A builder of handling cells for car-body plants needs a six-axis robot arm with a vacuum gripper. It stands on the floor between two stations, picks flat, airtight panels from one side and sets them down on the other, lying or on edge. People do this lifting today, and the panels are too heavy and too frequent for them. The arm works three shifts a day. Panels arrive a little out of place, so the gripper must find them itself.

The plant is indoors, at 5 to 40 °C, with dust and some oil mist. A separate cabinet with the servo drives and the stop circuit is already chosen. The cells' floor anchors and tool interface are also fixed. If air or power fails, the arm must hold its pose and the panel must stay on the gripper. The builder needs 400 arms a year.

| Need | Target or limit |
|---|---|
| Panel carried by the gripper | 20 kg |
| Reach, from the swing axis to the wrist centre | at least 1.7 m |
| Swing about the vertical | at least ±160° |
| Speed of the three main axes | at least 150°/s |
| Speed of the three wrist axes | at least 300°/s |
| Acceleration with a panel held on edge | 8 m/s² |
| Repeatability | ±0.1 mm |
| Mass with gripper | at most 400 kg |
| Duty | three shifts, full panel mass |
| Supply | three-phase 200 V, 2.8 kVA on average; air at 6 bar |
| Floor anchors | four M16 on 400 x 312 mm |
| Tool interface | ISO 9409-1-40-4-M6 |
| Safety | ISO 10218-1 |

## Design

**1. The stretched arm sets the torques**

The worst case for the lifting axes is a level, stretched arm with a full panel. The foam face lies 306 mm beyond the wrist centre, so the panel hangs 2.10 m from the shoulder and asks 20 × 9.81 × 2.10 = 412 N m. The arm and gripper weigh more than the panel, and the shoulder's total comes to an estimated 1,620 N m. For the swing the load is inertia: the panel alone takes 20 × 8 × 2.25 = 360 N m.

**2. A serial arm on a turntable**

A gantry covering a 1.7 m radius needs a clear span of 3.4 m each way, with legs between the stations. An arm with only upright joints cannot tip a panel on edge. A serial arm does both from one foot.

The shoulder lies 145 mm ahead of the swing axis and 560 mm up. The lower arm is 810 mm long. The forearm line runs 105 mm off the elbow, and the wrist is 980 mm along it. Stretched, that reaches 145 + 810 + √(980² + 105²) = 1,941 mm.

**3. Cables go up through the swing axis**

An outside cable loop at the 205 mm rim would have to pay out 2π × 205 × 320/360 = 1,145 mm over the required swing. I use a hollow reducer instead, with a steel tube of 50 mm bore, so the leads only twist.

The swing motor then stands to one side. A 22-tooth pinion drives an 88-tooth centre gear ahead of the 36.75:1 reducer, 147:1 in all. Putting the gears first also shrinks their play: 0.08 mm at 88 mm radius, divided by 36.75, is 0.05 mm at 1.94 m.

**4. Wrist motors stay at the elbow**

Two 3.1 kg motors at the wrist would sit about 1 m further out and add 2 × 3.1 × 9.81 × 1 = 61 N m to a shoulder that has none to spare. They sit in the elbow housing and drive through belts and two nested shafts.

- The bend axis uses a tube 29.96 mm across, at up to 2,900 rpm.
- The twist axis uses a 10 mm shaft inside it, at up to 4,400 rpm.
- On end bearings alone, 1.06 m apart, the pair would whirl at (π/2)√(4,280 / (2.3 × 1.06⁴)) = 60 Hz, or 3,600 rpm. The twist shaft would run through that, so a middle bearing halves the span.

**5. What each axis needs and has**

Rated torque is the lower of the motor's, through its gearing at 80%, and the reducer's, rounded down. The needs are estimates with the 20 kg panel on top of the gripper.

| Axis | Motor, reduction | Needs, N m | Rated / peak, N m | Speed |
|---|---|---|---|---|
| Swing | 1.7 kW, 147:1 | 360 plus the arm's inertia | 950 / 2,400 | 170°/s |
| Shoulder | 3.9 kW, 129:1 | 1,620 | 1,560 / 3,900 | 170°/s |
| Elbow | 1.7 kW, 121:1 | 590 | 780 / 1,950 | 175°/s |
| Roll | 0.75 kW, 80:1 | 90 | 135 / 400 | 355°/s |
| Bend | 0.75 kW, 80:1 | 92 | 99 / 280 | 345°/s |
| Twist | 0.75 kW, 50:1 | 37 | 51 / 127 | 525°/s |

The three big joints use cycloidal reducers whose own bearings carry the arm. The wrist uses strain-wave units. With the gripper counted in the 20 kg, and at the controller's limit of 15 m/s², the swing bearings see an estimated 3,400 N m of tilt against 3,920 allowed. A full panel on top of the gripper must keep to 8 m/s².

At full stretch the shoulder's 1,620 N m pass its rating, so the controller keeps the wrist centre within 1.70 m of the swing axis while a full panel hangs on the gripper, and within 1.30 m where the arm lies over backward. Of the 1,620, the elbow carries 590, and 92 of these hang beyond the wrist and may stay level. In the worst pose at 1.70 m the lower arm rises 20° to clear the floor and the forearm dips 36°. That also brings the housing and boxes above the elbow forward, for an estimated 60 N m. The shoulder then asks 1,030 × cos 20° + 498 × cos 36° + 92 + 60 = 1,520 N m.

Laid over backward, the stretched arm ends only 1.65 m from the swing axis and still asks 1,620 N m, since the shoulder stands 145 mm on the far side. The lower arm can lie level there, with the housing and boxes hung below the elbow. At 1.30 m the forearm then rises 50°, which swings them outward for an estimated 78 N m, and the shoulder asks 1,030 + 498 × cos 50° + 92 + 78 = 1,520 N m.

**6. Joints that hold by friction**

- Shoulder: fifteen M10 at 25 kN on 101 mm radius and six M12 at 30 kN on 79 mm hold 0.15 × (15 × 25 × 101 + 6 × 30 × 79) = 7,800 N m, twice the peak.
- Elbow: nine M12 at 55 kN on 47 mm radius hold 3,500 N m against 1,950. They bear on a hard steel ring, which spreads their load on the aluminium.
- Tool flange: twelve M4 at 4.8 kN on 29 mm radius hold 250 N m against 127.

**7. Iron below the shoulder, aluminium above**

Mass below the shoulder costs that axis nothing, so the base is cast iron and the turntable ductile iron. Every casting above it is A356 aluminium, since the same shapes in iron would weigh over 2.5 times as much. The loaded aluminium castings are aged to T6. Aluminium grows more than bearing steel when warm, so outer rings are bonded or left to float, never pressed.

**8. A gripper that sees and must not let go**

The foam has 96 cells of 20 x 12 mm, about 20,070 mm² in all. At 75 kPa they pull 1,505 N. A panel on edge, driven upward at 8 m/s² with a friction of 0.5, asks 20 × 17.8 / 0.5 = 712 N. That is a factor of 2.1. The trade asks 2, which takes 2 × 712 / 0.075 = 18,990 mm² of cells, a third of the bar's 130 x 450 mm; cells of 17 x 10 mm would give only 14,260 mm² and a factor of 1.5. Under a friction of 0.24, as oil mist can leave, the panel still slides. If a friction test on oily panels asks for a bigger, heavier bar, the shoulder and bend torques must be worked out again, since neither axis has much to spare.

A non-return valve keeps the vacuum when air fails, and the ejector's bistable valve keeps its position when power fails. Every motor has a spring-applied brake. A camera with four bar lights finds the panel.

**9. Leads across shoulder and elbow**

The elbow branch is loose core sets and an air hose in a 25 mm sleeve. It crosses both joints on their axes, on bends of 57 and 54 mm radius, where each set of 4.5 to 6 mm lies at 8 diameters or more. Clamps hold it between the joints. The gripper's hoses and leads run outside in a conduit that slides through a clamp, and a spring draws back the slack.

**Making, at 400 a year**

- Housings, links, ducts and cast covers: sand castings. Cores give the hollow links their ways for cables and shafts. They need 1 to 3° of draft on most walls and 3 mm or more of stock on milled faces.
- Plates, covers and boxes: laser-cut, then bent, bored or tapped where needed.
- Cross and lay shafts, stubs and tool flange: turned, with bearing seats ground. The twist shaft is sawn from ground shafting.
- Swing gears: hobbed in 42CrMo4 and sent out for nitriding.
- Bend tube: sawn from precision tube and ground. Its stubs are welded in before their seats are ground.
- Bought: servos with brake and encoder, reducers, sealed bearings, wrist gears, belts, seals, sockets, valves, suction bar, camera and lights.

**Assembly and service**

1. Join swing reducer, gear and drum, hang them under the turntable, and screw the group to the base.
2. Fit shoulder reducer and motor, then the lower arm.
3. Fit the elbow drive to its housing, and the housing to the arm.
4. Add roll drive and forearm. Push the nested shafts in from the wrist end, then fit motor plate and belts.
5. Build up the wrist and tool flange.
6. Lay the harness, close ducts and covers, then add deck, boxes and gripper.

The swing motor lifts out upward with its pinion. Plugged ports serve the grease rooms.

**Check against the brief**

- Panel of 20 kg on three-shift duty: not shown yet. Within 1.70 m, or 1.30 m with the arm laid over backward, the shoulder asks 1,520 N m of 1,560 and the bend axis 92 of 99, both on estimated masses. Arm and gripper must be weighed, and the reducers' life worked out from the cycle's mean torque and speed; an axis that falls short needs a larger reducer. At full stretch the shoulder would ask 1,620, 4% over the reducer's life rating, though the motor can hold 1,920, so the controller limits the reach with a full panel.
- Reach: met, 1.94 m against 1.7 m. The 1.70 m with a full panel hangs on the shoulder's estimate.
- Swing: ±180° without hard stops. With them, ±160° is still to be shown: the base's stop lug takes 8° a side, which leaves 12° for half the turntable's stop and its buffer.
- Main axes: met, 170°/s at the slowest against 150°/s.
- Wrist axes: met, 345°/s at the slowest against 300°/s.
- 8 m/s² on edge: the grip is met for a dry panel held at its centre, with 1,505 N against 712 N, a factor of 2.1. Oily panels, and drive torque with the whole arm's inertia, are to be tested.
- Repeatability: to be tested.
- Finding panels that lie out of place: the camera's field of view and accuracy are to be tested on the builder's panels.
- Mass: met, about 310 kg of 400 by estimate.
- Supply: 200 V and 6 bar met; average power to be tested.
- Anchors and tool interface: met, with four 18 mm holes for M16 on 400 x 312 mm, and four M6 on a 40 mm circle round a 25 mm bore, with a 6 mm pin.
- Dust, oil mist and 5 to 40 °C: to be tested.
- Holding on loss of air or power: to be tested, with the foam's leakage.
- ISO 10218-1: missed while the main axes have no hard stops. The rest is to be tested with the cabinet.

Trade-offs I accept: the bowed lower arm limits the shoulder to 150° forward. The valve box is deburred by hand. Still open is the wrist travel that the gripper's conduit leaves: it has to be worked out for panels lying and on edge, and the conduit rerouted or lengthened if it is too little.

**A panel that can slip, an arm that can overrun**

The controller keeps the ranges of the main axes, and only seats for hard stops are provided. If it fails, nothing stops the arm, so hard stops must be fitted to all three, leaving the swing at least ±160°. The shoulder's seat must move below its axis, since a stop where it is now would bar the upright arm. Seats, screws and buffers have to be worked out for the whole arm at full speed: in a stretched swing at 170°/s the panel alone brings ½ × 20 × (2.25 × 2.97)² = 446 J.

The model below has only bare stop seats. The stops hold up its release, and so do the friction test on oily panels, the weighing, the reducers' life and the wrist travel. The reach limits for a full panel are controller settings, due before three-shift duty.

design.py (build123d, millimetres) builds the pieces and their assembly, and ends with product, the parts list, where each made piece names the folder of its shop programs. Its other words: bodies: what moves as one, the first standing still; joins: how the copies of a body hold; joints: a tree, each at 0 in the pose drawn; couples: gears, screws, belts and cables; cables: drawn only; order: each copy with the way it comes from, and how far; show: about six seconds of the product at work; stands: false if it is held, hung or bolted down; mounted: what a wall, door or bench holds; yearly: how many are made in a year; spec: the ratings, loads, sizes and flows of such a product; drives: what moves each axis; tools: tool points with their payload; tolerances: datums, sizes and fits that matter, by piece. Part 1 of 6:

FILE: design.py
"""Six-axis industrial robot, 20 kg payload, with a vacuum gripper and its dress pack."""
import math
from bisect import bisect
from functools import cache
from itertools import accumulate
from typing import NamedTuple

from build123d import *
from build123d.topology import SkipClean


# Metric screws, class 12.9, all set with thread locker: pitch, clearance hole, head, hexagon socket, spot face
METRIC = {3: (0.5, 3.4, 5.5, 2.5, 6.5), 4: (0.7, 4.5, 7, 3, 8), 5: (0.8, 5.5, 8.5, 4, 10), 6: (1, 6.6, 10, 5, 11), 8: (1.25, 9, 13, 6, 15),
          10: (1.5, 11, 16, 8, 18), 12: (1.75, 13.5, 18, 10, 20), 16: (2, 17.5, 24, 14, 26), 20: (1.5, 20.5)}      # M20 is the sockets' fine thread


# Machined features. "way" is the side that they are cut from, "level" their place along it; points lie in the two other axes.
class Flat(NamedTuple):
    """A milled face: what stands above it within the box is taken off, to the cutter's radius in the corners."""
    name: str
    way: str
    level: float
    box: tuple
    stock: float = 4
    cutter: float = 50


class Bore(NamedTuple):
    """A round seat or recess, opened from the size "rough"; a fit has a lead-in."""
    name: str
    way: str
    level: float
    d: float
    depth: float
    rough: float = 0
    at: tuple = (0, 0)
    fit: bool = False


class Holes(NamedTuple):
    """Drilled holes; kind is "drill", "tap" (d is the thread), "ream", "flat" (a spot face or counterbore) or "dimple" (it ends in the drill's point)."""
    name: str
    way: str
    level: float
    points: list
    d: float
    depth: float
    kind: str = "drill"


class Keyseat(NamedTuple):
    """A keyway in a shaft, sunk to "level"; "ends" are the centres of its round ends."""
    name: str
    way: str
    level: float
    ends: list
    width: float


class Dowels(NamedTuple):
    """Pins, pressed "deep" into the face at "level", which looks toward "way": round ones to ISO 2338, or diamond pins of the same sizes."""
    way: str
    level: float
    points: list
    d: int
    length: int
    deep: float

    def seats(self):
        return Holes("dowel holes", self.way, self.level, self.points, self.d, self.deep, "ream")

    def mates(self, way, level, depth):
        return Holes("dowel holes", way, level, self.points, self.d, depth, "ream")

    def feet(self):
        return [spot(self.way, self.level, *p) * Pos(0, 0, -self.deep) for p in self.points]


class Bolts(NamedTuple):
    """ISO 4762 screws through a thickness "grip" into the face at "level"; their heads look toward "way"."""
    name: str
    way: str
    level: float
    points: list
    m: int
    length: float
    grip: float

    def above(self, height):
        return self.level + (height if self.way[0] == "+" else -height)

    @property
    def back(self):
        return ("-" if self.way[0] == "+" else "+") + self.way[1]

    def tapped(self, more=0):
        return Holes(self.name, self.way, self.level, self.points, self.m, math.ceil(self.length - self.grip + 2 * METRIC[self.m][0]) + more, "tap")

    def clear(self, more=1):
        return Holes(self.name, self.back, self.level, self.points, METRIC[self.m][1], self.grip + more)

    def seats(self, depth, d=None):
        return Holes(self.name, self.way, self.above(self.grip + depth), self.points, d or METRIC[self.m][4], depth, "flat")

    def heads(self):
        return [spot(self.way, self.above(self.grip), *p) for p in self.points]


def polar(r, angle, about=(0, 0)):
    return about[0] + r * math.cos(math.radians(angle)), about[1] + r * math.sin(math.radians(angle))


def ring(d, count, first=0, about=(0, 0)):
    return [polar(d / 2, first + 360 * k / count, about) for k in range(count)]


def grid(us, vs):
    return [(u, v) for u in us for v in vs]


def spot(way, level, u=0, v=0):
    """The place at (u, v) on that level, its z toward "way"."""
    sign = 1 if way[0] == "+" else -1
    at, x_dir, z_dir = {"X": ((level, u, v), (0, 1, 0), (sign, 0, 0)), "Y": ((u, level, v), (1, 0, 0), (0, sign, 0)), "Z": ((u, v, level), (1, 0, 0), (0, 0, sign))}[way[1]]
    return Plane(at, x_dir, z_dir).location


def shaft_seat(bearing):
    """m5, ground, for a ball bearing (bore, outside, width), which is warmed to go on."""
    return bearing[0] + (0.02 if bearing[0] > 30 else 0.01)


def housing_seat(bearing):
    """H7: the outer ring floats or is bonded, since warm aluminium would let a press fit go."""
    return bearing[1] + 0.02


def zero_mark(way, level, u, v, d=3):
    """One of two dimples that meet across a joint at its zero. They show the motor's turn, and its encoder gives the rest"""
    return Holes("zero mark", way, level, [(u, v)], d, d - 1, "dimple")


# ---- Skeleton
SHOULDER = (-145, 560)      # axis 2: x and z
ARM = 810                   # axis 2 to axis 3
OFFSET = 105                # axis 3 to the forearm's line
FOREARM = 980               # on to the wrist centre
FLANGE = 180                # wrist centre to tool flange
ARM_RISE, FOREARM_RISE, ROLL, BEND, TWIST = 25.5, 21, -15, 96, 45

ON_ARM = Pos(SHOULDER[0], 0, SHOULDER[1]) * Rot(0, -ARM_RISE, 0)       # x toward the elbow
ON_ELBOW = ON_ARM * Pos(ARM, 0, 0) * Rot(0, ARM_RISE + FOREARM_RISE, 0)      # x backward along the forearm
ON_FOREARM = ON_ELBOW * Pos(-FOREARM, 0, OFFSET) * Rot(ROLL, 0, 0)     # at the wrist centre, z along axis 5
ON_WRIST = ON_FOREARM * Rot(0, 0, BEND)                                # x toward the tool
ON_FLANGE = ON_WRIST * Pos(FLANGE, 0, 0) * Rot(180 - TWIST, 0, 0) * Plane.YZ.location      # z toward the work

STOCK, RIDGE = 3, 5.8       # machining allowance of the castings, and its most on a face that the parting crosses
DRAFT = 1.5
LEAD_IN = 0.8
EDGE_BREAK = 0.3            # of cut edges that a hand meets; small pieces are tumbled instead
PIN_PRESS, PIN_PLAY, PIN_POSITION = {6: 0.03, 10: 0.04}, 0.03, 0.04      # a diamond pin's shank over its hole's size and its head under it; the zone in which each hole of a pair of pins lies
PILOT_PLAY = 0.07           # a side, of the large reducers in their milled pilots
GREASE_PLUG, CLAMP_STUD = 10, (6, 8)      # threads of the grease ports, and thread and length of the harness clamps' studs
WRIST_PLUG = 6              # thread and length of the wrist's grease plugs
HARNESS_BUSH = (25, 68, 11)      # grips the harness where it leaves turntable and elbow housing: bore, port, length
CLAMP_BORES = {"Base": 40, "Junction": 27, "Arm": 25, "Duct": 28, "Case": 25, "Lane": 25}      # of the harness clamps
LUG_T, LUG_WASHER, SLIDE_WASHER = 1, (5.3, 10, 0.6), (6.4, 12, 1.6)

# ---- Base
FOOT_HALF = [(-228, 0), (-228, -168), (-198, -208), (-140, -226), (-70, -190), (0, -174), (70, -190), (140, -226), (198, -208), (228, -168), (228, 0)]
FOOT_H, BASE_R, BASE_H, BASE_WALL = 26, 169, 136, 8
BASE_FRONT, BASE_BACK, BASE_DECK, BOX_TOP = -224, 378, 140, 205
BASE_LEDGE, BASE_GUSSET = (172, 300, 142), (308, 175)      # beside the connector box: from x, to x, height; x, height
DECK_LOW, DECK_RIM, BOX_WALL, BASE_PAD, CONNECTOR_T = 110, 121, 6, 10, 5      # the deck's underside rises from its middle to the round wall
WALL_WINDOWS = [(1, 75, 96), (-1, 45, 70)]      # for the cables, at the back and at the front: side, half width, height
RIB_ENDS = grid((-152, 152), (-158, 158))
ANCHORS = grid((-200, 200), (-156, 156))      # for the site's M16 anchor bolts
SPARE_ANCHORS, FOOT_DOWELS = grid((-114, 114), (-183, 183)), grid((-186, 186), (-189, 189))
LID_BOLTS = Bolts("lid screws", "+Z", BOX_TOP, grid((222, 358), (-86, 86)), 5, 12, 3)
PLATE_BOLTS = Bolts("connector plate screws", "+X", BASE_BACK, grid((-119, 119), (12, 67, 122)), 5, 12, CONNECTOR_T)
CONNECTOR_WINDOW = (-106, 14, 106, 120)      # behind the plate
# For the swing's hard stop: a dog under the turntable's rim has to meet this lug from either side (ISO 10218-1). It is not fitted yet.
COUNTER_STOP = (173, -24, 212, 24)
FRONT_BOLTS = Bolts("front cover screws", "-X", BASE_FRONT, grid((-80, 80), (20, 120)), 5, 12, 3)
CARRIER_BOLTS = Bolts("swing carrier screws", "-Z", BASE_DECK, ring(146, 9, 20), 12, 45, BASE_DECK - DECK_LOW - 4)
EARTH_BOLT = Bolts("earth screw", "+Z", BASE_PAD, [(300, 68)], 5, 10, LUG_T + LUG_WASHER[2])
SWING_SPIGOT, AIR_INLET = 110, (-58, 168)
SWING_OUTLET, BASE_CLAMP = polar(73, 200), (230, 36, 62)      # grease outlet, and where the harness is held
BASE_CUTS = [
    Flat("underside", "-Z", 0, (-300, -290, 450, 290), STOCK, 100), CARRIER_BOLTS.seats(4),
    Flat("reducer seat", "+Z", BASE_DECK, (-130, -130, 130, 130), STOCK), Bore("reducer pilot", "+Z", BASE_DECK, SWING_SPIGOT, 22, SWING_SPIGOT - 6, fit=True), CARRIER_BOLTS.clear(),
    Flat("lid face", "+Z", BOX_TOP, (165, -130, 400, 130), STOCK), LID_BOLTS.tapped(),
    Holes("anchor seats", "+Z", FOOT_H, ANCHORS, 32, 2, "flat"), Holes("anchor holes", "-Z", 0, ANCHORS, 18, FOOT_H), Holes("spare anchor holes", "-Z", 0, SPARE_ANCHORS, 22, FOOT_H + 1),
    Holes("dowel holes", "-Z", 0, FOOT_DOWELS, 10, FOOT_H + 1), Holes("grease outlet", "+Z", BASE_DECK, [SWING_OUTLET], GREASE_PLUG, BASE_DECK - DECK_LOW + 4, "tap"),
    EARTH_BOLT._replace(name="earth pad to bare metal", grip=0).seats(STOCK, 20), zero_mark("+Z", BASE_H, -BASE_R - 7, 0),
    Holes("earth thread", "-Z", 0, EARTH_BOLT.points, EARTH_BOLT.m, BASE_PAD + 4, "tap"), Holes("harness clamp thread", "-Z", 0, [BASE_CLAMP[:2]], CLAMP_STUD[0], BASE_PAD + 3, "tap"),
    Flat("connector face", "+X", BASE_BACK, (-170, -30, 170, 165), 8), PLATE_BOLTS.tapped(),
    Holes("air inlet seat", "+X", 374, [AIR_INLET], 24, 2, "flat"), Holes("air inlet", "+X", 372, [AIR_INLET], 12, 19, "tap"),
    Flat("front face", "-X", BASE_FRONT, (-230, -30, 230, 165), 8), FRONT_BOLTS.tapped()]

# ---- Turntable
TABLE_Z, RIM_R, RIM_TOP, STEP_R, STEP_TOP = 226, 205, 248, 172, 261
EAR = [(-181, 80), (-180, 124), (-147, 162), (-120, 160)]
CHEEK_R, CHEEK_Y, MOTOR_SEAT_Y = 158, 102, -2
CHEEK_WEB = [(-172, 240), (-160, 420), (-60, 690), (40, 640), (120, 628), (190, 628), (190, 590), (135, 540), (140, 470), (197, 400), (200, 262), (165, 240)]
CHEEK_ROOM = [(-162, 262), (-151, 420), (-40, 664), (38, 630), (120, 618), (144, 618), (144, 570), (126, 545), (131, 467), (187, 397), (189, 270), (170, 262)]
PEDESTAL = [(6, 250), (6, 405), (-50, 445), (-50, 474), (142, 474), (204, 385), (202, 250)]
JUNCTION_BOX = [(44, 251), (44, 415), (-49, 446), (-49, 473), (141, 473), (203, 385), (201, 251)]
PEDESTAL_TOP, JUNCTION_Y = 465, -192
GEAR_MODULE, CENTRE_TEETH, PINION_TEETH = 2, 88, 22
SWING_MOTOR_AT = polar(GEAR_MODULE * (CENTRE_TEETH + PINION_TEETH) / 2, -65)
# The leads of motors 1 and 2 are laid into an open slot with their plugs on; a slit grommet fills it, and the junction cover shuts it.
LEAD_SLOT_Z, LEAD_GROMMET = 309, (42, 47.8, 58.2, 3)      # the slot's middle; the grommet's side, x of its outer and inner lip, their thickness
LEADS = [(JUNCTION_Y + deep, LEAD_SLOT_Z + up, d) for deep, d in ((31, 13), (13, 6)) for up in (10, -10)]      # power and encoder: y, z, diameter
LEAD_SLOT = (JUNCTION_Y + LEAD_GROMMET[0], LEAD_SLOT_Z - LEAD_GROMMET[0] / 2, LEAD_SLOT_Z + LEAD_GROMMET[0] / 2)      # floor, lower and upper side
SWING_INLET, SHOULDER_OUTLET = (-90, -60), polar(128, 90, SHOULDER)      # grease ports
TABLE_CLAMP, JUNCTION_FLOOR, PEDESTAL_FLOOR, PEDESTAL_ROOF = (132, -92, 325), 262, 276, 441
EYES, EYE_Z = [(-265, -132), (166, 55)], 622
SHOULDER_DUCT_FALL, SHOULDER_DUCT_L = 41, 335
DUCT_PORT = polar(SHOULDER_DUCT_L, -SHOULDER_DUCT_FALL, SHOULDER)
TABLE_BOLTS = Bolts("turntable screws", "+Z", TABLE_Z, [polar(148, a) for a in (60, 90, 120, 250, 277)], 12, 50, 30)
UNDER_BOLTS = Bolts("turntable screws from below", "-Z", TABLE_Z, [polar(144, a) for a in (155, 188, 220, 322, 352, 24)], 12, 40, 22)
SWING_MOTOR_BOLTS = Bolts("swing motor screws", "+Z", PEDESTAL_TOP, ring(200, 4, 45, SWING_MOTOR_AT), 12, 35, 18)
SHOULDER_MOTOR_BOLTS = Bolts("shoulder motor screws", "-Y", MOTOR_SEAT_Y, ring(200, 4, 45, SHOULDER), 12, 35, 18)
SHOULDER_CASE_BOLTS = Bolts("shoulder reducer screws", "+Y", 58, ring(260, 12, 15, SHOULDER), 12, 50, 30)
JUNCTION_BOLTS = Bolts("junction cover screws", "-Y", JUNCTION_Y, [(64, 272), (184, 272), (184, 368), (64, 414)], 8, 20, 8)
SHOULDER_DUCT_BOLTS = Bolts("duct screws", "+Y", CHEEK_Y, grid((SHOULDER_DUCT_L - 22, SHOULDER_DUCT_L + 22), (-61, 61)), 6, 20, 10)
BRACKET_BOLTS = Bolts("bracket screws", "+X", 198, grid((-70,), (326, 368)), 6, 10, 3)
STOP_HOLES = [polar(190, a) for a in (58, 88, 119, 187, 205, 238, 268)]
TABLE_DOWELS = Dowels("+Z", TABLE_Z, [polar(148, a) for a in (235, 105)], 10, 24, 14)      # a round pin near the pinion, and a diamond pin
GEAR_ROOM_R, GEAR_ROOM_H, PINION_BEARING, PINION_SEAT = 127, 23, (45, 58, 7), 267
GEAR_BEARING, GEAR_BOSS = (70, 90, 10), (52, 273)      # carries the centre gear's upper end; radius and top of its boss
SEAL_Z = TABLE_Z + GEAR_ROOM_H + GEAR_BEARING[2]
MOTOR_BEAD = (112, 60, 120)      # over the shoulder motor: radius, from and to angle
SCREW_LAND = TABLE_BOLTS.above(TABLE_BOLTS.grip)
TUBE_D, TUBE_SEAL = 60, (60, 75, 8)


def swung(bolts, angle, about):
    """The same screws, turned in their plane and set at another centre."""
    return bolts._replace(points=[polar(math.hypot(*p), math.degrees(math.atan2(p[1], p[0])) + angle, about) for p in bolts.points])


TURNTABLE_CUTS = [
    Flat("underside", "-Z", TABLE_Z, (-270, -270, 270, 270), 8, 100),
    TABLE_DOWELS.mates("-Z", TABLE_Z, 12),
    Bore("pinion bearing seat", "-Z", TABLE_Z, housing_seat(PINION_BEARING), PEDESTAL_FLOOR - TABLE_Z + 3, at=SWING_MOTOR_AT, fit=True),      # the dowel holes bring the motor's pilot in line with it
    Bore("gear bearing seat", "-Z", TABLE_Z + GEAR_ROOM_H, housing_seat(GEAR_BEARING), GEAR_BEARING[2], fit=True),
    Bore("seal seat", "-Z", SEAL_Z, TUBE_SEAL[1], TUBE_SEAL[2], fit=True), Bore("way for the cable tube", "-Z", SEAL_Z + TUBE_SEAL[2], TUBE_D + 4, 9),
    TABLE_BOLTS.clear(), UNDER_BOLTS.tapped(), Holes("holes for swing dogs", "-Z", TABLE_Z, STOP_HOLES, 10, 24),
    Holes("grease inlet", "-Z", TABLE_Z + GEAR_ROOM_H, [SWING_INLET], GREASE_PLUG, 15, "tap"), Holes("harness clamp thread", "-Z", TABLE_Z, [TABLE_CLAMP[:2]], CLAMP_STUD[0], JUNCTION_FLOOR - TABLE_Z + 3, "tap"),
    Flat("swing motor face", "+Z", PEDESTAL_TOP, (-105, -260, 210, -6), 10, 100), Bore("swing motor pilot", "+Z", PEDESTAL_TOP, 114.3, PEDESTAL_TOP - PEDESTAL_ROOF + STOCK, at=SWING_MOTOR_AT, fit=True), SWING_MOTOR_BOLTS.tapped(),
    Holes("eye bolt seats", "+Z", EYE_Z + 8, EYES, 38, 8, "flat"), Holes("eye bolt threads", "+Z", EYE_Z, EYES, 16, 31, "tap"),
    Flat("cheek face", "+Y", CHEEK_Y, (-340, 274, 250, 770), STOCK, 50), Flat("foot of the cheek face", "+Y", CHEEK_Y, (-200, 264, 230, 285), STOCK, 20),
    Flat("screw land", "+Y", 116, (-150, SCREW_LAND, 150, SCREW_LAND + 22), 70, 20),
    Bore("room for the reducer's flange", "+Y", CHEEK_Y, 284, CHEEK_Y - 58, 236, SHOULDER), Bore("reducer pilot", "+Y", 58, 240, 33, 230, SHOULDER, True),
    SHOULDER_CASE_BOLTS.tapped(), swung(SHOULDER_DUCT_BOLTS, -SHOULDER_DUCT_FALL, SHOULDER).tapped(2),
    Holes("transport lock holes", "+Y", 22, [(-222, 733), (-238, 716)], 10, 24), Bore("harness port", "+Y", CHEEK_Y, HARNESS_BUSH[1], HARNESS_BUSH[2] + 1, 64, DUCT_PORT),
    Bore("shoulder motor face", "-Y", MOTOR_SEAT_Y - STOCK, 144, STOCK, 106, SHOULDER), Holes("shoulder motor pads", "-Y", MOTOR_SEAT_Y - STOCK, SHOULDER_MOTOR_BOLTS.points, 32, STOCK, "flat"),
    Bore("shoulder motor pilot", "-Y", MOTOR_SEAT_Y, 114.3, 13, 106, SHOULDER, True), SHOULDER_MOTOR_BOLTS.tapped(), Holes("grease outlet", "-Y", 0, [SHOULDER_OUTLET], GREASE_PLUG, 14, "tap"),
    Flat("screw land", "-Y", -128, (-100, SCREW_LAND, 4, SCREW_LAND + 22), 55, 20), Flat("screw land", "-Y", -137, (-30, SCREW_LAND, 40, SCREW_LAND + 22), 45, 20),
    Flat("junction face", "-Y", JUNCTION_Y, (-90, 246, 240, 510), STOCK), JUNCTION_BOLTS.tapped(),
    Flat("slot for the motor leads", "-Y", LEAD_SLOT[0], (30, LEAD_SLOT[1], 98, LEAD_SLOT[2]), LEAD_GROMMET[0], 20),
    Flat("bracket seat", "+X", BRACKET_BOLTS.level, (-115, 300, -45, 405), 7, 20), BRACKET_BOLTS.tapped(3)]
TURNTABLE_JIG_CUTS = [Holes("thread in the stop block", "+Z", 751, [(-127, 31)], 8, 14, "tap"),
                      zero_mark("-X", SHOULDER[0] - CHEEK_R + 2, CHEEK_Y - 8, SHOULDER[1])]

# ---- Lower arm. Rows: x, underside, front, outer side, inner side, fullness
ARM_PARTING, ARM_FACE, ARM_WALL = 160, 132, 7
ARM_ROWS = [(60, -112, 122, 196, 113, 5), (130, -92, 127, 204, 113, 6), (200, -72, 128, 216, 113, 7), (310, -53, 126, 248, 114, 8), (450, -50, 131, 250, 115, 8),
            (600, -48, 135, 246, 115, 8), (700, -46, 131, 214, 115, 7), (770, -62, 106, 204, 115, 5), (800, -70, 84, 200, 116, 4)]
ARM_ROOT_ROW = (145, -87, 127, 206, 113, 6)      # the outside where the hollow begins, beside the shoulder hub
ARM_PADS = [(190, 135), (645, 141)]
ARM_WINDOW, ARM_NIPPLE = (465, 44), polar(98, 120)
ARM_CLAMP = (ARM_WINDOW[0], 190, ARM_WINDOW[1])
HUB_R, HUB_FLAT, HUB_Y, HUB_FLOOR, HUB_BOSS = 150, 148, 205, 168, 232
ELBOW_HUB_R, ELBOW_BOSS, HUB_RIB = 112, 228, 100
BOLT_GROUPS = (60, 180, 300)
ARM_BOLTS = Bolts("arm screws, outer", "+Y", ARM_FACE, [polar(101, g + a) for g in BOLT_GROUPS for a in (-24, -12, 0, 12, 24)], 10, 50, 34)
ARM_BIG_BOLTS = Bolts("arm screws, inner", "+Y", ARM_FACE, [polar(79, g + a) for g in BOLT_GROUPS for a in (-10, 10)], 12, 55, 34)
# The loaded castings are aged to T6. At 25 kN an M10 and 30 kN an M12, the shoulder's screws hold 7800 N m by friction.
# The elbow's nine, at 55 kN, hold 3500 N m and bear on a hard ring; the harness comes in between two of their groups
HUB_CIRCLE, HUB_RING, HUB_RING_Y = 94, (70, 116, 4), 148
ELBOW_HUB_BOLTS = Bolts("elbow hub screws", "+Y", ARM_FACE, [polar(HUB_CIRCLE / 2, g + a, (ARM, 0)) for g in (0, 120, 240) for a in (-25, 0, 25)], 12, 40, HUB_RING_Y + HUB_RING[2] - ARM_FACE)
HUB_DOWEL = Dowels("+Y", ARM_FACE, [polar(HUB_CIRCLE / 2, 60, (ARM, 0))], 10, 24, 12)      # the pilot centres the carrier, and this diamond pin clocks it
BOND_BOLT = EARTH_BOLT._replace(way="+Y", level=HUB_RING_Y, points=[(ARM + 10, 0)])      # earths the arm, which has no motor of its own
ARM_COVER_BOLTS = Bolts("arm cover screws", "-Y", 112, grid((ARM_WINDOW[0] - 60, ARM_WINDOW[0] + 60), (ARM_WINDOW[1] - 38, ARM_WINDOW[1] + 38)), 5, 10, 2)
ARM_CUTS = [
    Bore("shoulder carrier face", "-Y", ARM_FACE - STOCK, 200, STOCK), Bore("elbow carrier face", "-Y", ARM_FACE - STOCK, 130, STOCK, at=(ARM, 0)),
    Flat("shoulder hub face", "-Y", 106, (-185, -185, 185, 185), STOCK), Bore("shoulder carrier seat", "-Y", 106, 228, ARM_FACE - 106, 218, fit=True),
    Flat("elbow hub face", "-Y", 112, (ARM - 145, -145, ARM + 145, 145), STOCK), Bore("elbow carrier seat", "-Y", 112, 160, ARM_FACE - 112, 150, (ARM, 0), True),
    Flat("cover face", "-Y", 112, (ARM_WINDOW[0] - 100, ARM_WINDOW[1] - 80, ARM_WINDOW[0] + 100, ARM_WINDOW[1] + 80), STOCK), ARM_COVER_BOLTS.tapped(),
    ARM_BOLTS.clear(), ARM_BIG_BOLTS.clear(), ELBOW_HUB_BOLTS.clear(-2), HUB_DOWEL.mates("-Y", ARM_FACE, HUB_RING_Y - ARM_FACE + 1),
    ARM_BOLTS.seats(4), ARM_BIG_BOLTS.seats(4, 22), Bore("seat of the clamp ring", "+Y", HUB_RING_Y + 7, HUB_RING[1] + 1, 7, at=(ARM, 0)), BOND_BOLT.tapped(),
    Holes("nipple seat", "+Y", HUB_FLOOR + 2, [ARM_NIPPLE], 14, 4, "flat"), Holes("grease thread", "+Y", HUB_FLOOR - 2, [ARM_NIPPLE], 6, 10, "tap"), Holes("grease way", "-Y", ARM_FACE, [ARM_NIPPLE], 4, 25)]
ARM_PAD_CUTS = [*(Holes("pad threads", "+Z", z + 1, [(x, 135), (x, 188)], 8, 9, "tap") for x, z in ARM_PADS),
                zero_mark("+Z", HUB_FLAT - 0.5, 0, 114), zero_mark("-Z", 0.5 - ELBOW_HUB_R, ARM, 120)]

# ---- Elbow housing
CASE_SIDE, CASE_BACK, CASE_TOP, CASE_FRONT, CASE_SEAT, NOSE_FACE, DUCT_FACE, CASE_WALL = -272, 135, 278, -90, 76, -312, 90, 8
CASE_OUTLINE = [(CASE_BACK + RIDGE, CASE_TOP + RIDGE), (-98, CASE_TOP + RIDGE), (-98, 90), (-170, 70), (-198, -16), (-130, -62), (-60, -70), (100, 0), (116, 42), (CASE_BACK + RIDGE, 42)]
CASE_ROOF = 268
CASE_ROOM = [(117, CASE_ROOF), (-76, CASE_ROOF), (-76, 80), (-162, 58), (-162, -20), (-126, -50), (-56, -58), (92, 0), (106, 54), (117, 54)]
CASE_R, NOSE_R = 110, 88
SIDE_COVER = [(-126, -48), (-128, 72), (-80, 78), (-78, 126), (110, 128), (108, 10), (0, 0), (-80, -56)]
SIDE_WINDOW = [(-104, -30), (-104, 50), (-58, 56), (-58, 104), (86, 106), (86, 10), (0, 0), (-70, -36)]
ROLL_TEETH, BEND_TEETH, TWIST_TEETH, BELT_PITCH = (25, 40), (25, 40), 20, 5
ROLL_MOTOR_AT, BEND_MOTOR_AT, TWIST_MOTOR_AT = polar(218.4, 159, (0, OFFSET)), polar(123.2, 119, (0, OFFSET)), polar(180, 153, (0, OFFSET))
SLIDE_T, SLIDE_TRAVEL, SLIDE_SLOT, SLIDE_PLACES, SLIDE_EARS, PULLEY_WAY = 10, 5, 7.5, (-35, 20), (-75, 78), 60      # the roll motor's plate slides along y to tension the belt
ROLL_MOTOR_FACE = CASE_FRONT - SLIDE_T
CASE_CLAMPS = [(-38, 12, 185), (10, -110, 118)]      # they keep the harness off the roll belt and the bend tube
ELBOW_DUCT_RISE, ELBOW_DUCT_L = 145, 265
ELBOW_PORT = polar(ELBOW_DUCT_L, ELBOW_DUCT_RISE)
SLEEVE_BEARING = (45, 68, 12)
SLEEVE_BOSS = (92, -100, -76)      # an unbroken ring round that bearing's seat: diameter, from x, to x
USER_SOCKET, AIR_OUTLET, WEDGE_FACE, ROLL_LEAD_HOLE = (-200, 16), (-160, 16), -176, (-148, -204)
SIDE_PADS, SIDE_PAD_H = [(-66, 228), (84, 234)], 15
ELBOW_CASE_BOLTS = Bolts("elbow reducer screws", "+Y", CASE_SEAT, ring(205, 12, 15), 8, 40, 24)
SIDE_BOLTS = Bolts("side cover screws", "-Y", CASE_SIDE, [(-68, 115), (98, 118), (98, 44), (-116, 61), (-112, -40), (24, -88)], 6, 16, 4)
MOTOR_PLATE_BOLTS = Bolts("motor plate screws", "+X", CASE_BACK, grid((-200, -110, 10), (56,)) + grid((-200, -110, 10), (266,)), 6, 20, 8)
ROLL_MOTOR_BOLTS = Bolts("roll motor screws", "-X", ROLL_MOTOR_FACE, ring(145, 4, 45, ROLL_MOTOR_AT), 8, 20, 12)
SLIDE_BOLTS = Bolts("slide screws", "-X", CASE_FRONT, [(ROLL_MOTOR_AT[0] + u, ROLL_MOTOR_AT[1] + v) for u in SLIDE_PLACES for v in SLIDE_EARS], 6, 25, SLIDE_T + SLIDE_WASHER[2])
MOTOR_PLATE_DOWELS = Dowels("+X", CASE_BACK, [(-50, 55), (-155, 267)], 6, 16, 9)      # a round pin near the bearing, and a diamond pin
ROLL_CASE_BOLTS = Bolts("roll reducer screws", "-X", NOSE_FACE, ring(158, 12, 15, (0, OFFSET)), 6, 35, 24)
ELBOW_DUCT_BOLTS = Bolts("duct screws", "+Y", DUCT_FACE, grid((ELBOW_DUCT_L - 20, ELBOW_DUCT_L + 20), (-54, 54)), 6, 20, 10)
DECK_BOLTS = Bolts("deck screws", "+Z", CASE_TOP, grid((-82, 125), (-225, 40)), 8, 20, 6)
ELBOW_CUTS = [
    Flat("reducer face", "+Y", CASE_SEAT, (-130, -150, 180, 320), STOCK), Bore("reducer pilot", "+Y", CASE_SEAT, 188, 24, 180, fit=True), ELBOW_CASE_BOLTS.tapped(),
    Flat("duct face", "+Y", DUCT_FACE, (ELBOW_PORT[0] - 105, ELBOW_PORT[1] - 105, ELBOW_PORT[0] + 105, ELBOW_PORT[1] + 105), STOCK), swung(ELBOW_DUCT_BOLTS, ELBOW_DUCT_RISE, (0, 0)).tapped(),
    Bore("harness port", "+Y", DUCT_FACE, HARNESS_BUSH[1], HARNESS_BUSH[2], 56, ELBOW_PORT),
    Flat("side face", "-Y", CASE_SIDE, (-146, -130, 136, 132), STOCK, 32), SIDE_BOLTS.tapped(),
    Flat("rear face", "+X", CASE_BACK, (-330, -20, 135, 345), 8, 100), MOTOR_PLATE_BOLTS.tapped(), MOTOR_PLATE_DOWELS.seats(),
    Flat("nose face", "-X", NOSE_FACE, (-120, OFFSET - 120, 120, OFFSET + 120), 6), Bore("roll reducer pilot", "-X", NOSE_FACE, 140, 28, 132, (0, OFFSET), True), ROLL_CASE_BOLTS.tapped(),
    Bore("sleeve bearing seat", "-X", SLEEVE_BOSS[1], housing_seat(SLEEVE_BEARING), 26, SLEEVE_BEARING[1] - 8, (0, OFFSET), True),
    Flat("roll motor face", "-X", CASE_FRONT, (-335, 96, -118, 345), 8, 100), Bore("way for the roll motor's pulley", "-X", CASE_FRONT, PULLEY_WAY, 15, 0, ROLL_MOTOR_AT), SLIDE_BOLTS.tapped(),
    Holes("socket seat", "-X", WEDGE_FACE - 20, [USER_SOCKET], 36, 20, "flat"), Holes("socket thread", "-X", WEDGE_FACE, [USER_SOCKET], 20, 19, "tap"),
    Holes("air outlet seat", "-X", WEDGE_FACE - 20, [AIR_OUTLET], 26, 20, "flat"), Holes("air outlet", "-X", WEDGE_FACE, [AIR_OUTLET], 12, 19, "tap"),
    Flat("top face", "+Z", CASE_TOP, (-150, -330, 200, 135), 8, 100), DECK_BOLTS.tapped(), Holes("hole for the roll motor's leads", "+Z", 84, [ROLL_LEAD_HOLE], 24, 28, "flat"),
    Holes("harness clamp threads", "+Z", CASE_TOP, [p[:2] for p in CASE_CLAMPS], CLAMP_STUD[0], CASE_TOP - CASE_ROOF + 2, "tap")]
ELBOW_MARKS = [zero_mark("+X", CASE_R + 5, CASE_SEAT - 8, 0), zero_mark("+Z", OFFSET + NOSE_R - 0.5, NOSE_FACE + 10, 0)]

# ---- Forearm; x runs back from the wrist centre
ROOT, ROOT_R, ROOT_SEAT = 624, 68, 595
NECK_R, NECK_L = 34, 100      # the neck is straight from the head to behind the stub's bearings
FOREARM_OUTSIDE = [(0, NECK_R), (NECK_L / 2, NECK_R), (NECK_L, NECK_R), (125, 34.5), (165, 40), (215, 44), (330, 45), (440, 46), (520, 54), (585, 66)]
FOREARM_INSIDE = [(72, 19), (84, 27), (125, 27.5), (215, 37), (440, 38), (500, 35), (560, 30)]
HEAD_R, HEAD_FRONT, DISC_R, DISC_TOP, SPIGOT_END = 39, -38, 75, 53, -57
CAP_D, CAP_L, CAP_BOSS = 60, 8, 70      # the boss gives the end cap its whole seat all round
FOREARM_PADS = (190, 306)
STUB_BEARING, CROSS_BEARING, WRIST_BEARING = (25, 47, 12), (20, 37, 9), (50, 65, 7)
# A lip seal closes the bend joint above its thin bearing. A hardened sleeve, bonded on the spigot, is the track of the lip and the seat on which the inner ring floats
WRIST_SLEEVE, WRIST_SEAL, SEAL_FACE = (45, 49.98, 20), (50, 68, 8), -40
WRIST_SEAL_Z = SEAL_FACE - WRIST_SEAL[2]
WRIST_BEARING_Z = WRIST_SEAL_Z - 1 - WRIST_BEARING[2]
MIDDLE_BEARING, MIDDLE_X, ROOT_CORE = (30, 42, 7), 604, 36      # halves the bend tube's span
HEAD_PORTS = [(-32.5, (18, 10), 7), (-37, (5, -20), 17)]      # grease inlet and outlet of the upper gear room: seat, place, depth
ROOT_BOLTS = Bolts("forearm screws", "-X", ROOT, [polar(53, q + a) for q in (45, 135, 225, 315) for a in (-17, 0, 17)], 8, 40, ROOT - ROOT_SEAT)
BEND_CASE_BOLTS = Bolts("bend reducer screws", "+Z", DISC_TOP, ring(126, 8, 22.5), 5, 20, 10)
POCKET_CUT = (575, 43.5, 28)      # the screw seats at the root: from x, above that radius, half width
FOREARM_CUTS = [
    Flat("root face", "+X", ROOT, (-100, -100, 100, 100), 6), Bore("root pilot", "+X", ROOT, 80, 4, ROOT_CORE, fit=True), ROOT_BOLTS.clear(),
    Bore("middle bearing seat", "+X", ROOT - 4, housing_seat(MIDDLE_BEARING), 29, ROOT_CORE, fit=True),
    Flat("front face", "-X", HEAD_FRONT, (-60, -66, 60, 32), 28, 20), Bore("end cap seat", "-X", HEAD_FRONT, CAP_D, CAP_L, 48, fit=True),
    Bore("window for the shafts", "-X", HEAD_FRONT + CAP_L, 56, 37 - HEAD_FRONT - CAP_L, 48),
    Bore("bearing seat", "-X", 37, housing_seat(STUB_BEARING), 2 * STUB_BEARING[2] + 3, 38, fit=True), Holes("way for the middle bearing", "-X", 64, [(0, 0)], MIDDLE_BEARING[1] + 1, 13, "flat"),
    Flat("reducer face", "+Z", DISC_TOP, (-105, -105, 105, 105), 8), Bore("reducer pilot", "+Z", DISC_TOP, 113, 12, fit=True), Bore("way for the mitre gear", "+Z", DISC_TOP - 12, 58, 27), BEND_CASE_BOLTS.tapped(),
    Flat("spigot end", "-Z", SPIGOT_END, (-55, -55, 55, 55), 6), Bore("cross shaft seat", "-Z", SPIGOT_END, housing_seat(CROSS_BEARING), -30 - SPIGOT_END, fit=True), Bore("way for the small mitre gear", "-Z", -30, 34, 12),
    *(Holes("pad threads", "-Y", -48, [(x, -22), (x, 22)], 6, 9, "tap") for x in FOREARM_PADS), zero_mark("-Y", -ROOT_R, ROOT - 10, 0), zero_mark("-Y", -DISC_R, 0, DISC_TOP - 7),
    *(cut for level, p, depth in HEAD_PORTS for cut in (Holes("grease port seat", "-Y", level - 5, [p], 9, 5, "flat"), Holes("grease port", "-Y", level, [p], WRIST_PLUG, depth, "tap")))]
SPIGOT_CUT = (WRIST_SLEEVE[0] - 0.04, SPIGOT_END + WRIST_SLEEVE[2], 84)      # diameter, shoulder, diameter of the shoulder's face

# ---- Wrist; x runs toward the tool
LAY_Z, WRIST_FACE, WRIST_TOP, WRIST_BOTTOM, GEARCASE_R, TWIST_R = -75, 120, 55, -97, 50, 54
LAY_BEARING = (17, 35, 10)
CUP_R, CUP_TOP, CUP_SEAT = 84, 97, 86
CUP_BOLTS = Bolts("cup screws", "+Z", CUP_SEAT, ring(62, 6), 8, 16, 6)
CUP_ARM_BOLTS = Bolts("cup arm screws", "+Z", WRIST_TOP, grid((98, 112), (-18, 18)), 8, 40, 24)      # they pass the bend torque from cup to body by friction
WRIST_COVER_BOLTS = Bolts("wrist cover screws", "-Z", WRIST_BOTTOM, ring(82, 4, 45), 4, 10, 3)
TWIST_PLATE_BOLTS = Bolts("twist plate screws", "+X", WRIST_FACE, grid((-30, 30), (17, -56, -90)), 5, 16, 4.5)
CUP_DOWEL = Dowels("+Z", WRIST_TOP, [(105, 0)], 8, 20, 11)      # reducer and bearing centre cup and body, and this pin clocks them
# Three ground spur gears take the twist drive from the lay shaft to the reducer. The idler's pin and a diamond pin locate the twist plate
SPUR_MODULE, SPUR_TEETH, SPUR_FLOOR, SPUR_FACE, SPUR_L, SPUR_HUB, SPUR_HALF = 1.5, 25, 99, 10, 19, 24, 21.5
SPUR_X, IDLER_Z, IDLER_BEARING = SPUR_FLOOR + 1, LAY_Z / 2, (10, 22, 6)
IDLER_PIN, PLATE_DOWEL = Dowels("+X", SPUR_FLOOR, [(0, IDLER_Z)], 10, 40, 12), Dowels("+X", WRIST_FACE, [(0, 34)], 6, 16, 9)
WRIST_PORTS = [Holes("grease port", way, side * half, [p], WRIST_PLUG, depth, "tap")      # inlet and outlet of the lower gear room, and of the spur gears' room
               for half, p, depth in ((GEARCASE_R - 1, (0, LAY_Z), 22), (43, (110, -73), 25)) for way, side in (("-Y", -1), ("+Y", 1))]
CUP_PORT = Holes("grease port", "-X", -CUP_R, [(0, 64)], WRIST_PLUG, 13, "tap")
TAG_BOLTS = Bolts("screws on the gear case", "-X", -GEARCASE_R - 2, grid((-9, 9), (-58,)), 4, 6, 0)
CUP_JIG_CUTS = [CUP_PORT, zero_mark("+Y", CUP_R, 0, WRIST_TOP + 7)]
WRIST_CUTS = [
    Flat("seal face", "+Z", SEAL_FACE, (-75, -75, 62, 75), 8, 20), Bore("seal seat", "+Z", SEAL_FACE, WRIST_SEAL[1], WRIST_SEAL[2], fit=True),
    Bore("bearing seat", "+Z", WRIST_SEAL_Z, housing_seat(WRIST_BEARING), WRIST_SEAL_Z - WRIST_BEARING_Z, fit=True),
    Flat("seat of the cup's arm", "+Z", WRIST_TOP, (60, -60, 150, 60), 8), CUP_ARM_BOLTS.tapped(), CUP_DOWEL.seats(),
    Flat("cover face", "-Z", WRIST_BOTTOM, (-80, -80, 62, 80), 8, 20), Bore("gear room", "-Z", WRIST_BOTTOM, 61, 42), WRIST_COVER_BOLTS.tapped(),
    Flat("front face", "+X", WRIST_FACE, (-85, -135, 85, 90), 6), Flat("spur gears' room", "+X", SPUR_FLOOR, (-SPUR_HALF, LAY_Z - SPUR_HALF, SPUR_HALF, SPUR_HALF), WRIST_FACE - SPUR_FLOOR, 20),
    Bore("lay shaft seat", "+X", SPUR_FLOOR, housing_seat(LAY_BEARING), 65, at=(0, LAY_Z), fit=True), Bore("way for the lay gear", "+X", 34, 33, 12, at=(0, LAY_Z)),
    TWIST_PLATE_BOLTS.tapped(), IDLER_PIN.seats(), PLATE_DOWEL.seats(), TAG_BOLTS.seats(1), TAG_BOLTS.tapped()]
CUP_CUTS = [
    Flat("rim", "-Z", WRIST_TOP, (-115, -115, 155, 115), STOCK), Bore("reducer seat", "-Z", CUP_SEAT - 4, 80, 4, fit=True), CUP_BOLTS.clear(), CUP_ARM_BOLTS.clear(),
    CUP_BOLTS.seats(6), Flat("screw land", "+Z", CUP_ARM_BOLTS.above(CUP_ARM_BOLTS.grip), (CUP_R + 4, -55, 145, 55), 9, 20), CUP_DOWEL.mates("-Z", WRIST_TOP, 11)]

# ---- Cable ducts; x runs from the joint's axis along the duct
DUCT_OUTER, DUCT_WALL, DUCT_SPLIT = 300, 5, 272
DUCT_CLAMP, DUCT_PAD = (100, 277, 0), 243
DUCT_COVER_BOLTS = Bolts("duct cover screws", "+Y", DUCT_SPLIT, grid((45, 160), (-36, 36)), 5, 16, 6)


def flange_cuts(length, bolts, half):
    """A duct's flange: its face, and the lands for the screws' heads to both sides of the duct."""
    back = bolts.above(bolts.grip)
    return [Flat("flange face", "-Y", bolts.level, (length - 75, -105, length + 75, 105), 6), bolts.clear(4),
            *(Flat("screw land", way, side * (half + 1), (length - 55, back, length + 55, back + 21), 22, 20) for way, side in (("+Z", 1), ("-Z", -1)))]


SHOULDER_DUCT_HALF, ELBOW_DUCT_HALF = 52, 45
SHOULDER_DUCT_CUTS = flange_cuts(SHOULDER_DUCT_L, SHOULDER_DUCT_BOLTS, SHOULDER_DUCT_HALF)
ELBOW_DUCT_CUTS = [*flange_cuts(ELBOW_DUCT_L, ELBOW_DUCT_BOLTS, ELBOW_DUCT_HALF),
                   Flat("cover face", "+Y", DUCT_SPLIT, (-90, -80, ELBOW_DUCT_L + 80, 80), 6), DUCT_COVER_BOLTS.tapped(),
                   Holes("harness clamp seat", "+Y", DUCT_PAD + 2, [DUCT_CLAMP[::2]], 22, 2, "flat"), Holes("harness clamp thread", "+Y", DUCT_PAD, [DUCT_CLAMP[::2]], CLAMP_STUD[0], 12, "tap")]
DUCT_COVER_CUTS = [Flat("joint face", "-Y", DUCT_SPLIT, (-90, -80, ELBOW_DUCT_L + 80, 80), STOCK), DUCT_COVER_BOLTS.clear(3), DUCT_COVER_BOLTS.seats(3)]

# ---- Cast covers
JUNCTION_COVER = [(48, 256), (200, 256), (200, 378), (156, 434), (48, 434)]
JUNCTION_DOME = [(52, 288), (78, 286), (78, 260), (170, 260), (170, 286), (196, 288), (196, 352), (168, 356), (150, 428), (80, 428), (78, 398), (52, 396)]
JUNCTION_PADS = (90, 164)
JUNCTION_CUTS = [Flat("joint face", "+Y", JUNCTION_Y, (15, 225, 235, 465), STOCK), JUNCTION_BOLTS.clear(2), JUNCTION_BOLTS.seats(2),
                 Holes("pad threads", "-Y", JUNCTION_Y - 32, grid(JUNCTION_PADS, (300, 340)), 8, 7, "tap")]
MOTOR_PLATE_T = 8
BELT_COVER_BOX, BELT_COVER_BACK = (-256, 62, 64, 260), 186
BELT_COVER_BOLTS = Bolts("belt cover screws", "+X", CASE_BACK + MOTOR_PLATE_T, grid((-242, 50), (76, 246)), 5, 40, 33)
BELT_COVER_CUTS = [Flat("joint face", "-X", BELT_COVER_BOLTS.level, (-290, 30, 100, 295), STOCK), BELT_COVER_BOLTS.clear(), BELT_COVER_BOLTS.seats(11)]

# ---- Swing drive
DRUM_R, DRUM_LOW, DRUM_SEAT, SWING_PILOT = 165, 139, 184, 199
DRUM_BOLTS = Bolts("drum screws", "-Z", DRUM_SEAT, ring(228, 12, 15), 10, 50, 24)
DRUM_CUTS = [
    UNDER_BOLTS.seats(4), DRUM_BOLTS.tapped(),
    TABLE_BOLTS.tapped(5), Holes("screw holes", "+Z", TABLE_Z, UNDER_BOLTS.points, 13.5, 26), TABLE_DOWELS.mates("+Z", TABLE_Z, 26),
    zero_mark("-X", 1 - DRUM_R, 0, DRUM_LOW + 8)]
DRUM_FACES = [Flat("skirt's edge", "-Z", DRUM_LOW, (-225, -225, 225, 225)), Flat("top", "+Z", TABLE_Z, (-225, -225, 225, 225)),
              Bore("reducer seat", "-Z", DRUM_SEAT - STOCK - 1, 268, STOCK + 1), Bore("reducer pilot", "-Z", DRUM_SEAT, SWING_PILOT, TABLE_Z - DRUM_SEAT + 1, fit=True)]
# Both gears are finish-hobbed in quenched and tempered steel and then nitrided, which leaves them true. The mesh has 0.08 of play, 0.05 at full reach.
GEAR_Z, GEAR_W, GEAR_BORE, BACKLASH = 228, 18, 70, 0.04
GEAR_BOLTS = Bolts("gear screws", "+Z", GEAR_Z, ring(86, 6), 6, 20, 11)
GEAR_CUTS = [GEAR_BOLTS.seats(GEAR_W - GEAR_BOLTS.grip), Holes("screw holes", "+Z", GEAR_Z + GEAR_BOLTS.grip, GEAR_BOLTS.points, 6.6, GEAR_BOLTS.grip)]
TUBE_BOLTS = Bolts("cable tube screws", "-Z", BASE_DECK - 6, ring(84, 4, 45), 5, 16, 6)


class Turned(NamedTuple):
    """A turned piece: steps (diameter, from, to) outside and inside, in rising order along its axis."""
    axis: str
    outside: list
    inside: list = []
    at: tuple = (0, 0)
    chamfer: float = 0.5


CABLE_TUBE = Turned("Z", [(98, BASE_DECK - 12, BASE_DECK - 6), (TUBE_D, BASE_DECK - 6, 292)], [(50, BASE_DECK - 12, 292)], chamfer=1)
GEAR_SEAT = GEAR_Z + GEAR_W + 2
CENTRE_GEAR = Turned("Z", [(GEAR_MODULE * (CENTRE_TEETH + 2), GEAR_Z, GEAR_Z + GEAR_W), (74, GEAR_Z + GEAR_W, GEAR_SEAT), (shaft_seat(GEAR_BEARING), GEAR_SEAT, GEAR_SEAT + GEAR_BEARING[2])],
                     [(GEAR_BORE, GEAR_Z, GEAR_Z + 9), (TUBE_D + 3, GEAR_Z + 9, GEAR_SEAT + GEAR_BEARING[2])])

# ---- Servo motors: z from the flange's face, the shaft toward -z
class Servo(NamedTuple):
    flange: float
    flange_t: float
    pilot: float
    circle: float
    screw: int
    frame: float
    frame_end: float
    brake_end: float
    encoder: float
    encoder_end: float
    shaft: float
    shaft_l: float
    fins: int


SWING_SERVO = Servo(180, 18, 114.3, 200, 12, 152, 112, 146, 68, 184, 28, 55, 4)
SHOULDER_SERVO = Servo(180, 18, 114.3, 200, 12, 164, 188, 224, 66, 278, 28, 55, 9)
ELBOW_SERVO = Servo(130, 12, 110, 145, 8, 120, 135, 168, 66, 204, 22, 45, 0)
ROLL_SERVO = Servo(130, 12, 110, 145, 8, 136, 88, 108, 70, 162, 22, 55, 7)
WRIST_SERVO = Servo(80, 10, 70, 90, 6, 76, 96, 124, 56, 148, 14, 42, 0)
KEYS = {10: (3, 1.2), 14: (5, 2), 20: (6, 2.5), 22: (6, 2.5), 25: (5, 1.2), 28: (8, 3), 45: (5, 1.2)}      # DIN 6885: width, height above the shaft; the hollow 25 and 45 take the low form
ELBOW_MOTOR_BOLTS = Bolts("elbow motor screws", "-Y", 34, ring(145, 4, 45), 8, 25, 12)
WRIST_MOTOR_BOLTS = Bolts("wrist motor screws", "+X", CASE_BACK, [p for at in (BEND_MOTOR_AT, TWIST_MOTOR_AT) for p in ring(90, 4, 45, at)], 6, 16, MOTOR_PLATE_T)
SHOULDER_INPUT_BOLT, ELBOW_INPUT_BOLT = (Bolts("input gear screw", "-Z", -motor.shaft_l, [(0, 0)], 8, 35, 20) for motor in (SHOULDER_SERVO, ELBOW_SERVO))
# The swing pinion is hollow: a screw inside it draws it up against the end of the motor's shaft, and that face takes the reversing torque off the key
PINION_BOLT = Bolts("pinion screw", "-Z", -SWING_SERVO.shaft_l, [(0, 0)], 8, 50, 35)
PINION_D, PINION_FLOOR, PINION_TOP = GEAR_MODULE * (PINION_TEETH + 2), PEDESTAL_TOP + PINION_BOLT.level, 456
PINION = Turned("Z", [(PINION_D, GEAR_Z - 1, GEAR_Z + GEAR_W + 1), (38, GEAR_Z + GEAR_W + 1, PINION_SEAT - 3), (49, PINION_SEAT - 3, PINION_SEAT),
                      (shaft_seat(PINION_BEARING), PINION_SEAT, PINION_SEAT + PINION_BEARING[2]), (43, PINION_SEAT + PINION_BEARING[2], PINION_TOP)], [(SWING_SERVO.shaft + 0.02, PINION_FLOOR, PINION_TOP)])
PINION_HOLLOW = (16, PINION.outside[0][1], PINION_FLOOR - PINION_BOLT.grip)      # diameter, from, to
PINION_KEY = (8, 17.3, 416)      # keyway: width, depth from the axis, from z
PINION_CUTS = [Holes("screw hole", "+Z", PINION_FLOOR, PINION_BOLT.points, METRIC[PINION_BOLT.m][1], PINION_BOLT.grip + 1),
               Holes("run-out of the keyway", "+X", PINION.outside[-1][0] / 2, [(0, PINION_KEY[2])], 10, 10)]
SWING_RATIO, SHOULDER_RATIO, ELBOW_RATIO, ROLL_RATIO, BEND_RATIO, TWIST_RATIO = 36.75, 129, 121, 50, 50, 50

# ---- Shafts of the wrist
# The bend tube runs at 2900 rpm at most, in bearings at both ends and in the middle. The twist shaft runs in it at 4400, in four sealed ball bearings.
REAR_BEARING, SHAFT_BEARING, STEADY_BEARING = (25, 37, 7), (10, 19, 5), (10, 15, 4)
ROLL_PULLEY_X, BEND_PULLEY_X, TWIST_PULLEY_X = -68, 145, 161
WIDE_PULLEY, NARROW_PULLEY = 22, 14
BIG_MITRE, SMALL_MITRE = (2, 25, 10, 40, 40), (1.5, 20, 6, 18, 26)      # module, teeth, face, hub, apex to back
SHIM = (10.05, 13, 1)      # one behind each small mitre gear, picked for its backlash, and one each at the twist pulley and the idler
MITRE_SEAT = SMALL_MITRE[4] + SHIM[2]
SLEEVE_BOLTS = Bolts("sleeve screws", "+X", -272, ring(58, 6, 0, (0, OFFSET)), 4, 16, 8)
ROLL_SLEEVE = Turned("X", [(45.96, -277, -272), (68, -272, -264), (48, -264, -96), (shaft_seat(SLEEVE_BEARING), -96, -45)], [(35, -277, -45)], (0, OFFSET))
# The tube is ground outside and in both ends. With its stubs welded in it is straightened, their seats are ground true to it, and it is balanced.
TUBE_STOCK, TUBE_FRONT, TUBE_BACK, SPIGOT_D, SPIGOT_L, STUB_BORE = (30, 2.5), 72, FOREARM + 100, 25.18, 40, 15.5
BEND_TUBE = Turned("X", [(MIDDLE_BEARING[0] - 0.04, TUBE_FRONT, TUBE_BACK)],
                   [(SPIGOT_D + 0.02, TUBE_FRONT, TUBE_FRONT + SPIGOT_L + 1), (TUBE_STOCK[0] - 2 * TUBE_STOCK[1], TUBE_FRONT + SPIGOT_L + 1, TUBE_BACK - SPIGOT_L - 1),
                    (SPIGOT_D + 0.02, TUBE_BACK - SPIGOT_L - 1, TUBE_BACK)], chamfer=0.2)
FRONT_STUB = Turned("X", [(shaft_seat(STUB_BEARING), 20, 64), (29.5, 64, TUBE_FRONT), (SPIGOT_D, TUBE_FRONT, TUBE_FRONT + SPIGOT_L)],
                    [(housing_seat(SHAFT_BEARING), 20, MITRE_SEAT + SHAFT_BEARING[2]), (STUB_BORE, MITRE_SEAT + SHAFT_BEARING[2], TUBE_FRONT + SPIGOT_L)])
REAR_STUB = Turned("X", [(SPIGOT_D, TUBE_BACK - SPIGOT_L, TUBE_BACK), (29.5, TUBE_BACK, FOREARM + CASE_BACK), (shaft_seat(REAR_BEARING), FOREARM + CASE_BACK, FOREARM + 160)],
                   [(STUB_BORE, TUBE_BACK - SPIGOT_L, FOREARM + 155), (housing_seat(SHAFT_BEARING), FOREARM + 155, FOREARM + 160)])
TWIST_SHAFT = (10, 12, FOREARM + TWIST_PULLEY_X + NARROW_PULLEY + 1)      # diameter, from, to
# The bushes are only seats, bonded into the tube: the two steady bearings stay on the twist shaft and draw out with it through the stubs.
SHAFT_BUSH, BUSH_X = Turned("X", [(24.95, 0, 14)], [(housing_seat(STEADY_BEARING), 0, 14)]), (400, 760)
CROSS_SHAFT = Turned("Z", [(10, LAY_Z + 12, LAY_Z + MITRE_SEAT), (shaft_seat(CROSS_BEARING), LAY_Z + MITRE_SEAT, -30), (23, -30, -MITRE_SEAT), (10, -MITRE_SEAT, -12)])
LAY_SHAFT = Turned("X", [(10, 12, MITRE_SEAT), (shaft_seat(LAY_BEARING), MITRE_SEAT, 44), (20, 44, 86), (shaft_seat(LAY_BEARING), 86, SPUR_X), (10, SPUR_X, SPUR_X + SPUR_L)], at=(0, LAY_Z))
# Every hub drives through a key; a set screw on the key only keeps it in its place. In the pulleys it ends 0.6 or more under the floor of the tooth gaps.
# The hollow 25 and 45 shafts are too thin for the keys of their size, so their three hubs are ordered with a keyway for the low 5 x 3 key. At the motors' peak it bears 110 MPa at most.
# Places along the hub:
KEY_H, KEY_L = 3, {10: 10, 25: 12, 45: 12}
MITRE_KEY, SPUR_KEY = 19.5, 12
MITRE_SCREW, BIG_MITRE_SCREW, SPUR_SCREW = 21.5, 33, 14.5


def key_floor(d):
    return d / 2 + KEYS[d][1] - KEY_H


def keyseat(way, d, along, centre=0):
    """For the key of a hub on a shaft of diameter d."""
    width = KEYS[d][0]
    ends = [(along + side * (KEY_L[d] - width) / 2, 0) for side in (-1, 1)]
    return Keyseat("keyway", way, centre + key_floor(d) * (1 if way[0] == "+" else -1), [p[::-1] for p in ends] if way[1] == "X" else ends, width)


SLEEVE_CUTS = [SLEEVE_BOLTS.clear(0), keyseat("+Z", SLEEVE_BEARING[0], ROLL_PULLEY_X + WIDE_PULLEY / 2, OFFSET)]
FRONT_STUB_CUTS = [keyseat("+Z", 25, BIG_MITRE_SCREW)]
REAR_STUB_CUTS = [keyseat("+Z", 25, FOREARM + BEND_PULLEY_X + NARROW_PULLEY / 2)]
TWIST_SHAFT_CUTS = [keyseat("-Z", 10, x) for x in (MITRE_KEY, FOREARM + TWIST_PULLEY_X + NARROW_PULLEY / 2)]
CROSS_SHAFT_CUTS = [keyseat("+X", 10, z) for z in (-MITRE_KEY, LAY_Z + MITRE_KEY)]
LAY_SHAFT_CUTS = [keyseat("+Z", 10, x, LAY_Z) for x in (MITRE_KEY, SPUR_X + SPUR_KEY)]
SLIDE_CUTS = [Bore("motor pilot", "-X", ROLL_MOTOR_FACE, ROLL_SERVO.pilot, SLIDE_T, ROLL_SERVO.pilot - 3, ROLL_MOTOR_AT, True), ROLL_MOTOR_BOLTS.tapped()._replace(depth=SLIDE_T)]
MOTOR_PLATE_CUTS = [Bore("bearing seat", "+X", CASE_BACK + MOTOR_PLATE_T, housing_seat(REAR_BEARING), MOTOR_PLATE_T, REAR_BEARING[1] - 3, (0, OFFSET), True),
                    MOTOR_PLATE_DOWELS.mates("+X", CASE_BACK + MOTOR_PLATE_T, MOTOR_PLATE_T + 1), BELT_COVER_BOLTS.tapped()._replace(depth=MOTOR_PLATE_T)]

TWIST_PLATE_T, TWIST_PILOT = 10, 50
TWIST_CASE_BOLTS = Bolts("twist reducer screws", "+X", WRIST_FACE + TWIST_PLATE_T, ring(96, 8, 22.5), 5, 20, 12)
TWIST_PLATE_CUTS = [Bore("reducer pilot", "+X", WRIST_FACE + TWIST_PLATE_T, TWIST_PILOT, TWIST_PLATE_T, TWIST_PILOT - 3, fit=True), TWIST_CASE_BOLTS.tapped()._replace(depth=TWIST_PLATE_T + 2),
                    TWIST_PLATE_BOLTS.seats(TWIST_PLATE_T - TWIST_PLATE_BOLTS.grip),
                    Holes("screw holes", "+X", WRIST_FACE + TWIST_PLATE_BOLTS.grip, TWIST_PLATE_BOLTS.points, 5.5, TWIST_PLATE_BOLTS.grip),
                    *(pins.mates("+X", WRIST_FACE + TWIST_PLATE_T, TWIST_PLATE_T + 1) for pins in (IDLER_PIN, PLATE_DOWEL)), zero_mark("-Y", -TWIST_R, WRIST_FACE + TWIST_PLATE_T / 2, 0)]

# ---- Tool flange, ISO 9409-1-40-4-M6
TOOL_FLANGE = Turned("Z", [(67, -10, -5), (50, -5, 0)], [(25, -10, 0)])
# At 4.8 kN each and a friction of 0.15 the twelve screws hold 250 N m, twice the stop torque. The spigot centres the flange; a diamond pin, pressed into its back on the bench, clocks it.
FLANGE_BOLTS = Bolts("flange screws", "+Z", -10, ring(58, 12, 15), 4, 12, 5)
FLANGE_DOWEL, OUTPUT_PIN_HOLE = Dowels("-Z", FLANGE_BOLTS.level, [(0, 20)], 6, 16, 8), 9      # and the depth of its hole in the reducer
TOOL_BOLTS = Bolts("tool screws", "+Z", 0, ring(40, 4, 45), 6, 20, 12)
TOOL_DOWEL = (20, 0)
FLANGE_CUTS = [Holes("screw holes", "+Z", -5, FLANGE_BOLTS.points, 4.5, 5), TOOL_BOLTS.tapped(), Holes("dowel hole", "+Z", 0, [TOOL_DOWEL], 6, 10, "ream"), FLANGE_DOWEL.mates("+Z", 0, 10),
               zero_mark("+X", TOOL_FLANGE.outside[0][0] / 2, 0, -7.5, 2)]

# ---- Gripper; x and y from the middle of its frame, z from the flange's face
GRIPPER_SHIFT, FRAME_T = 131, 12
ON_GRIPPER = ON_FLANGE * Pos(-GRIPPER_SHIFT, 0, 0)
FRAME_OUTSIDE, FRAME_WINDOW, FRAME_HOLES = [(220, 224), (190, 254)], [(180, 122), (88, 213)], [(137, 229), (172, 203)]      # one quarter
CHANNEL_Y, CHANNEL_L, CHANNEL_W, CHANNEL_H, CHANNEL_T = 160, 436, 46, 30, 3
CHANNEL_SLOTS = (-150, -90, -30, 30, 90, 150)
FRAME_BOLTS = Bolts("frame screws", "-Z", 0, grid((-203, -172, 172, 203), (-CHANNEL_Y, CHANNEL_Y)), 8, 12, CHANNEL_T)
TOOL_PLATE_BOLTS = Bolts("tool plate screws", "-Z", 0, grid((55, 100), (-CHANNEL_Y, CHANNEL_Y)), 8, 12, CHANNEL_T)
TOOL_PLATE = [(-26, -138), (26, -138), (26, -178), (116, -178), (175, -119), (175, 119), (116, 178), (26, 178), (26, 138), (-26, 138), (-26, 84), (30, 70), (30, -70), (-26, -84)]
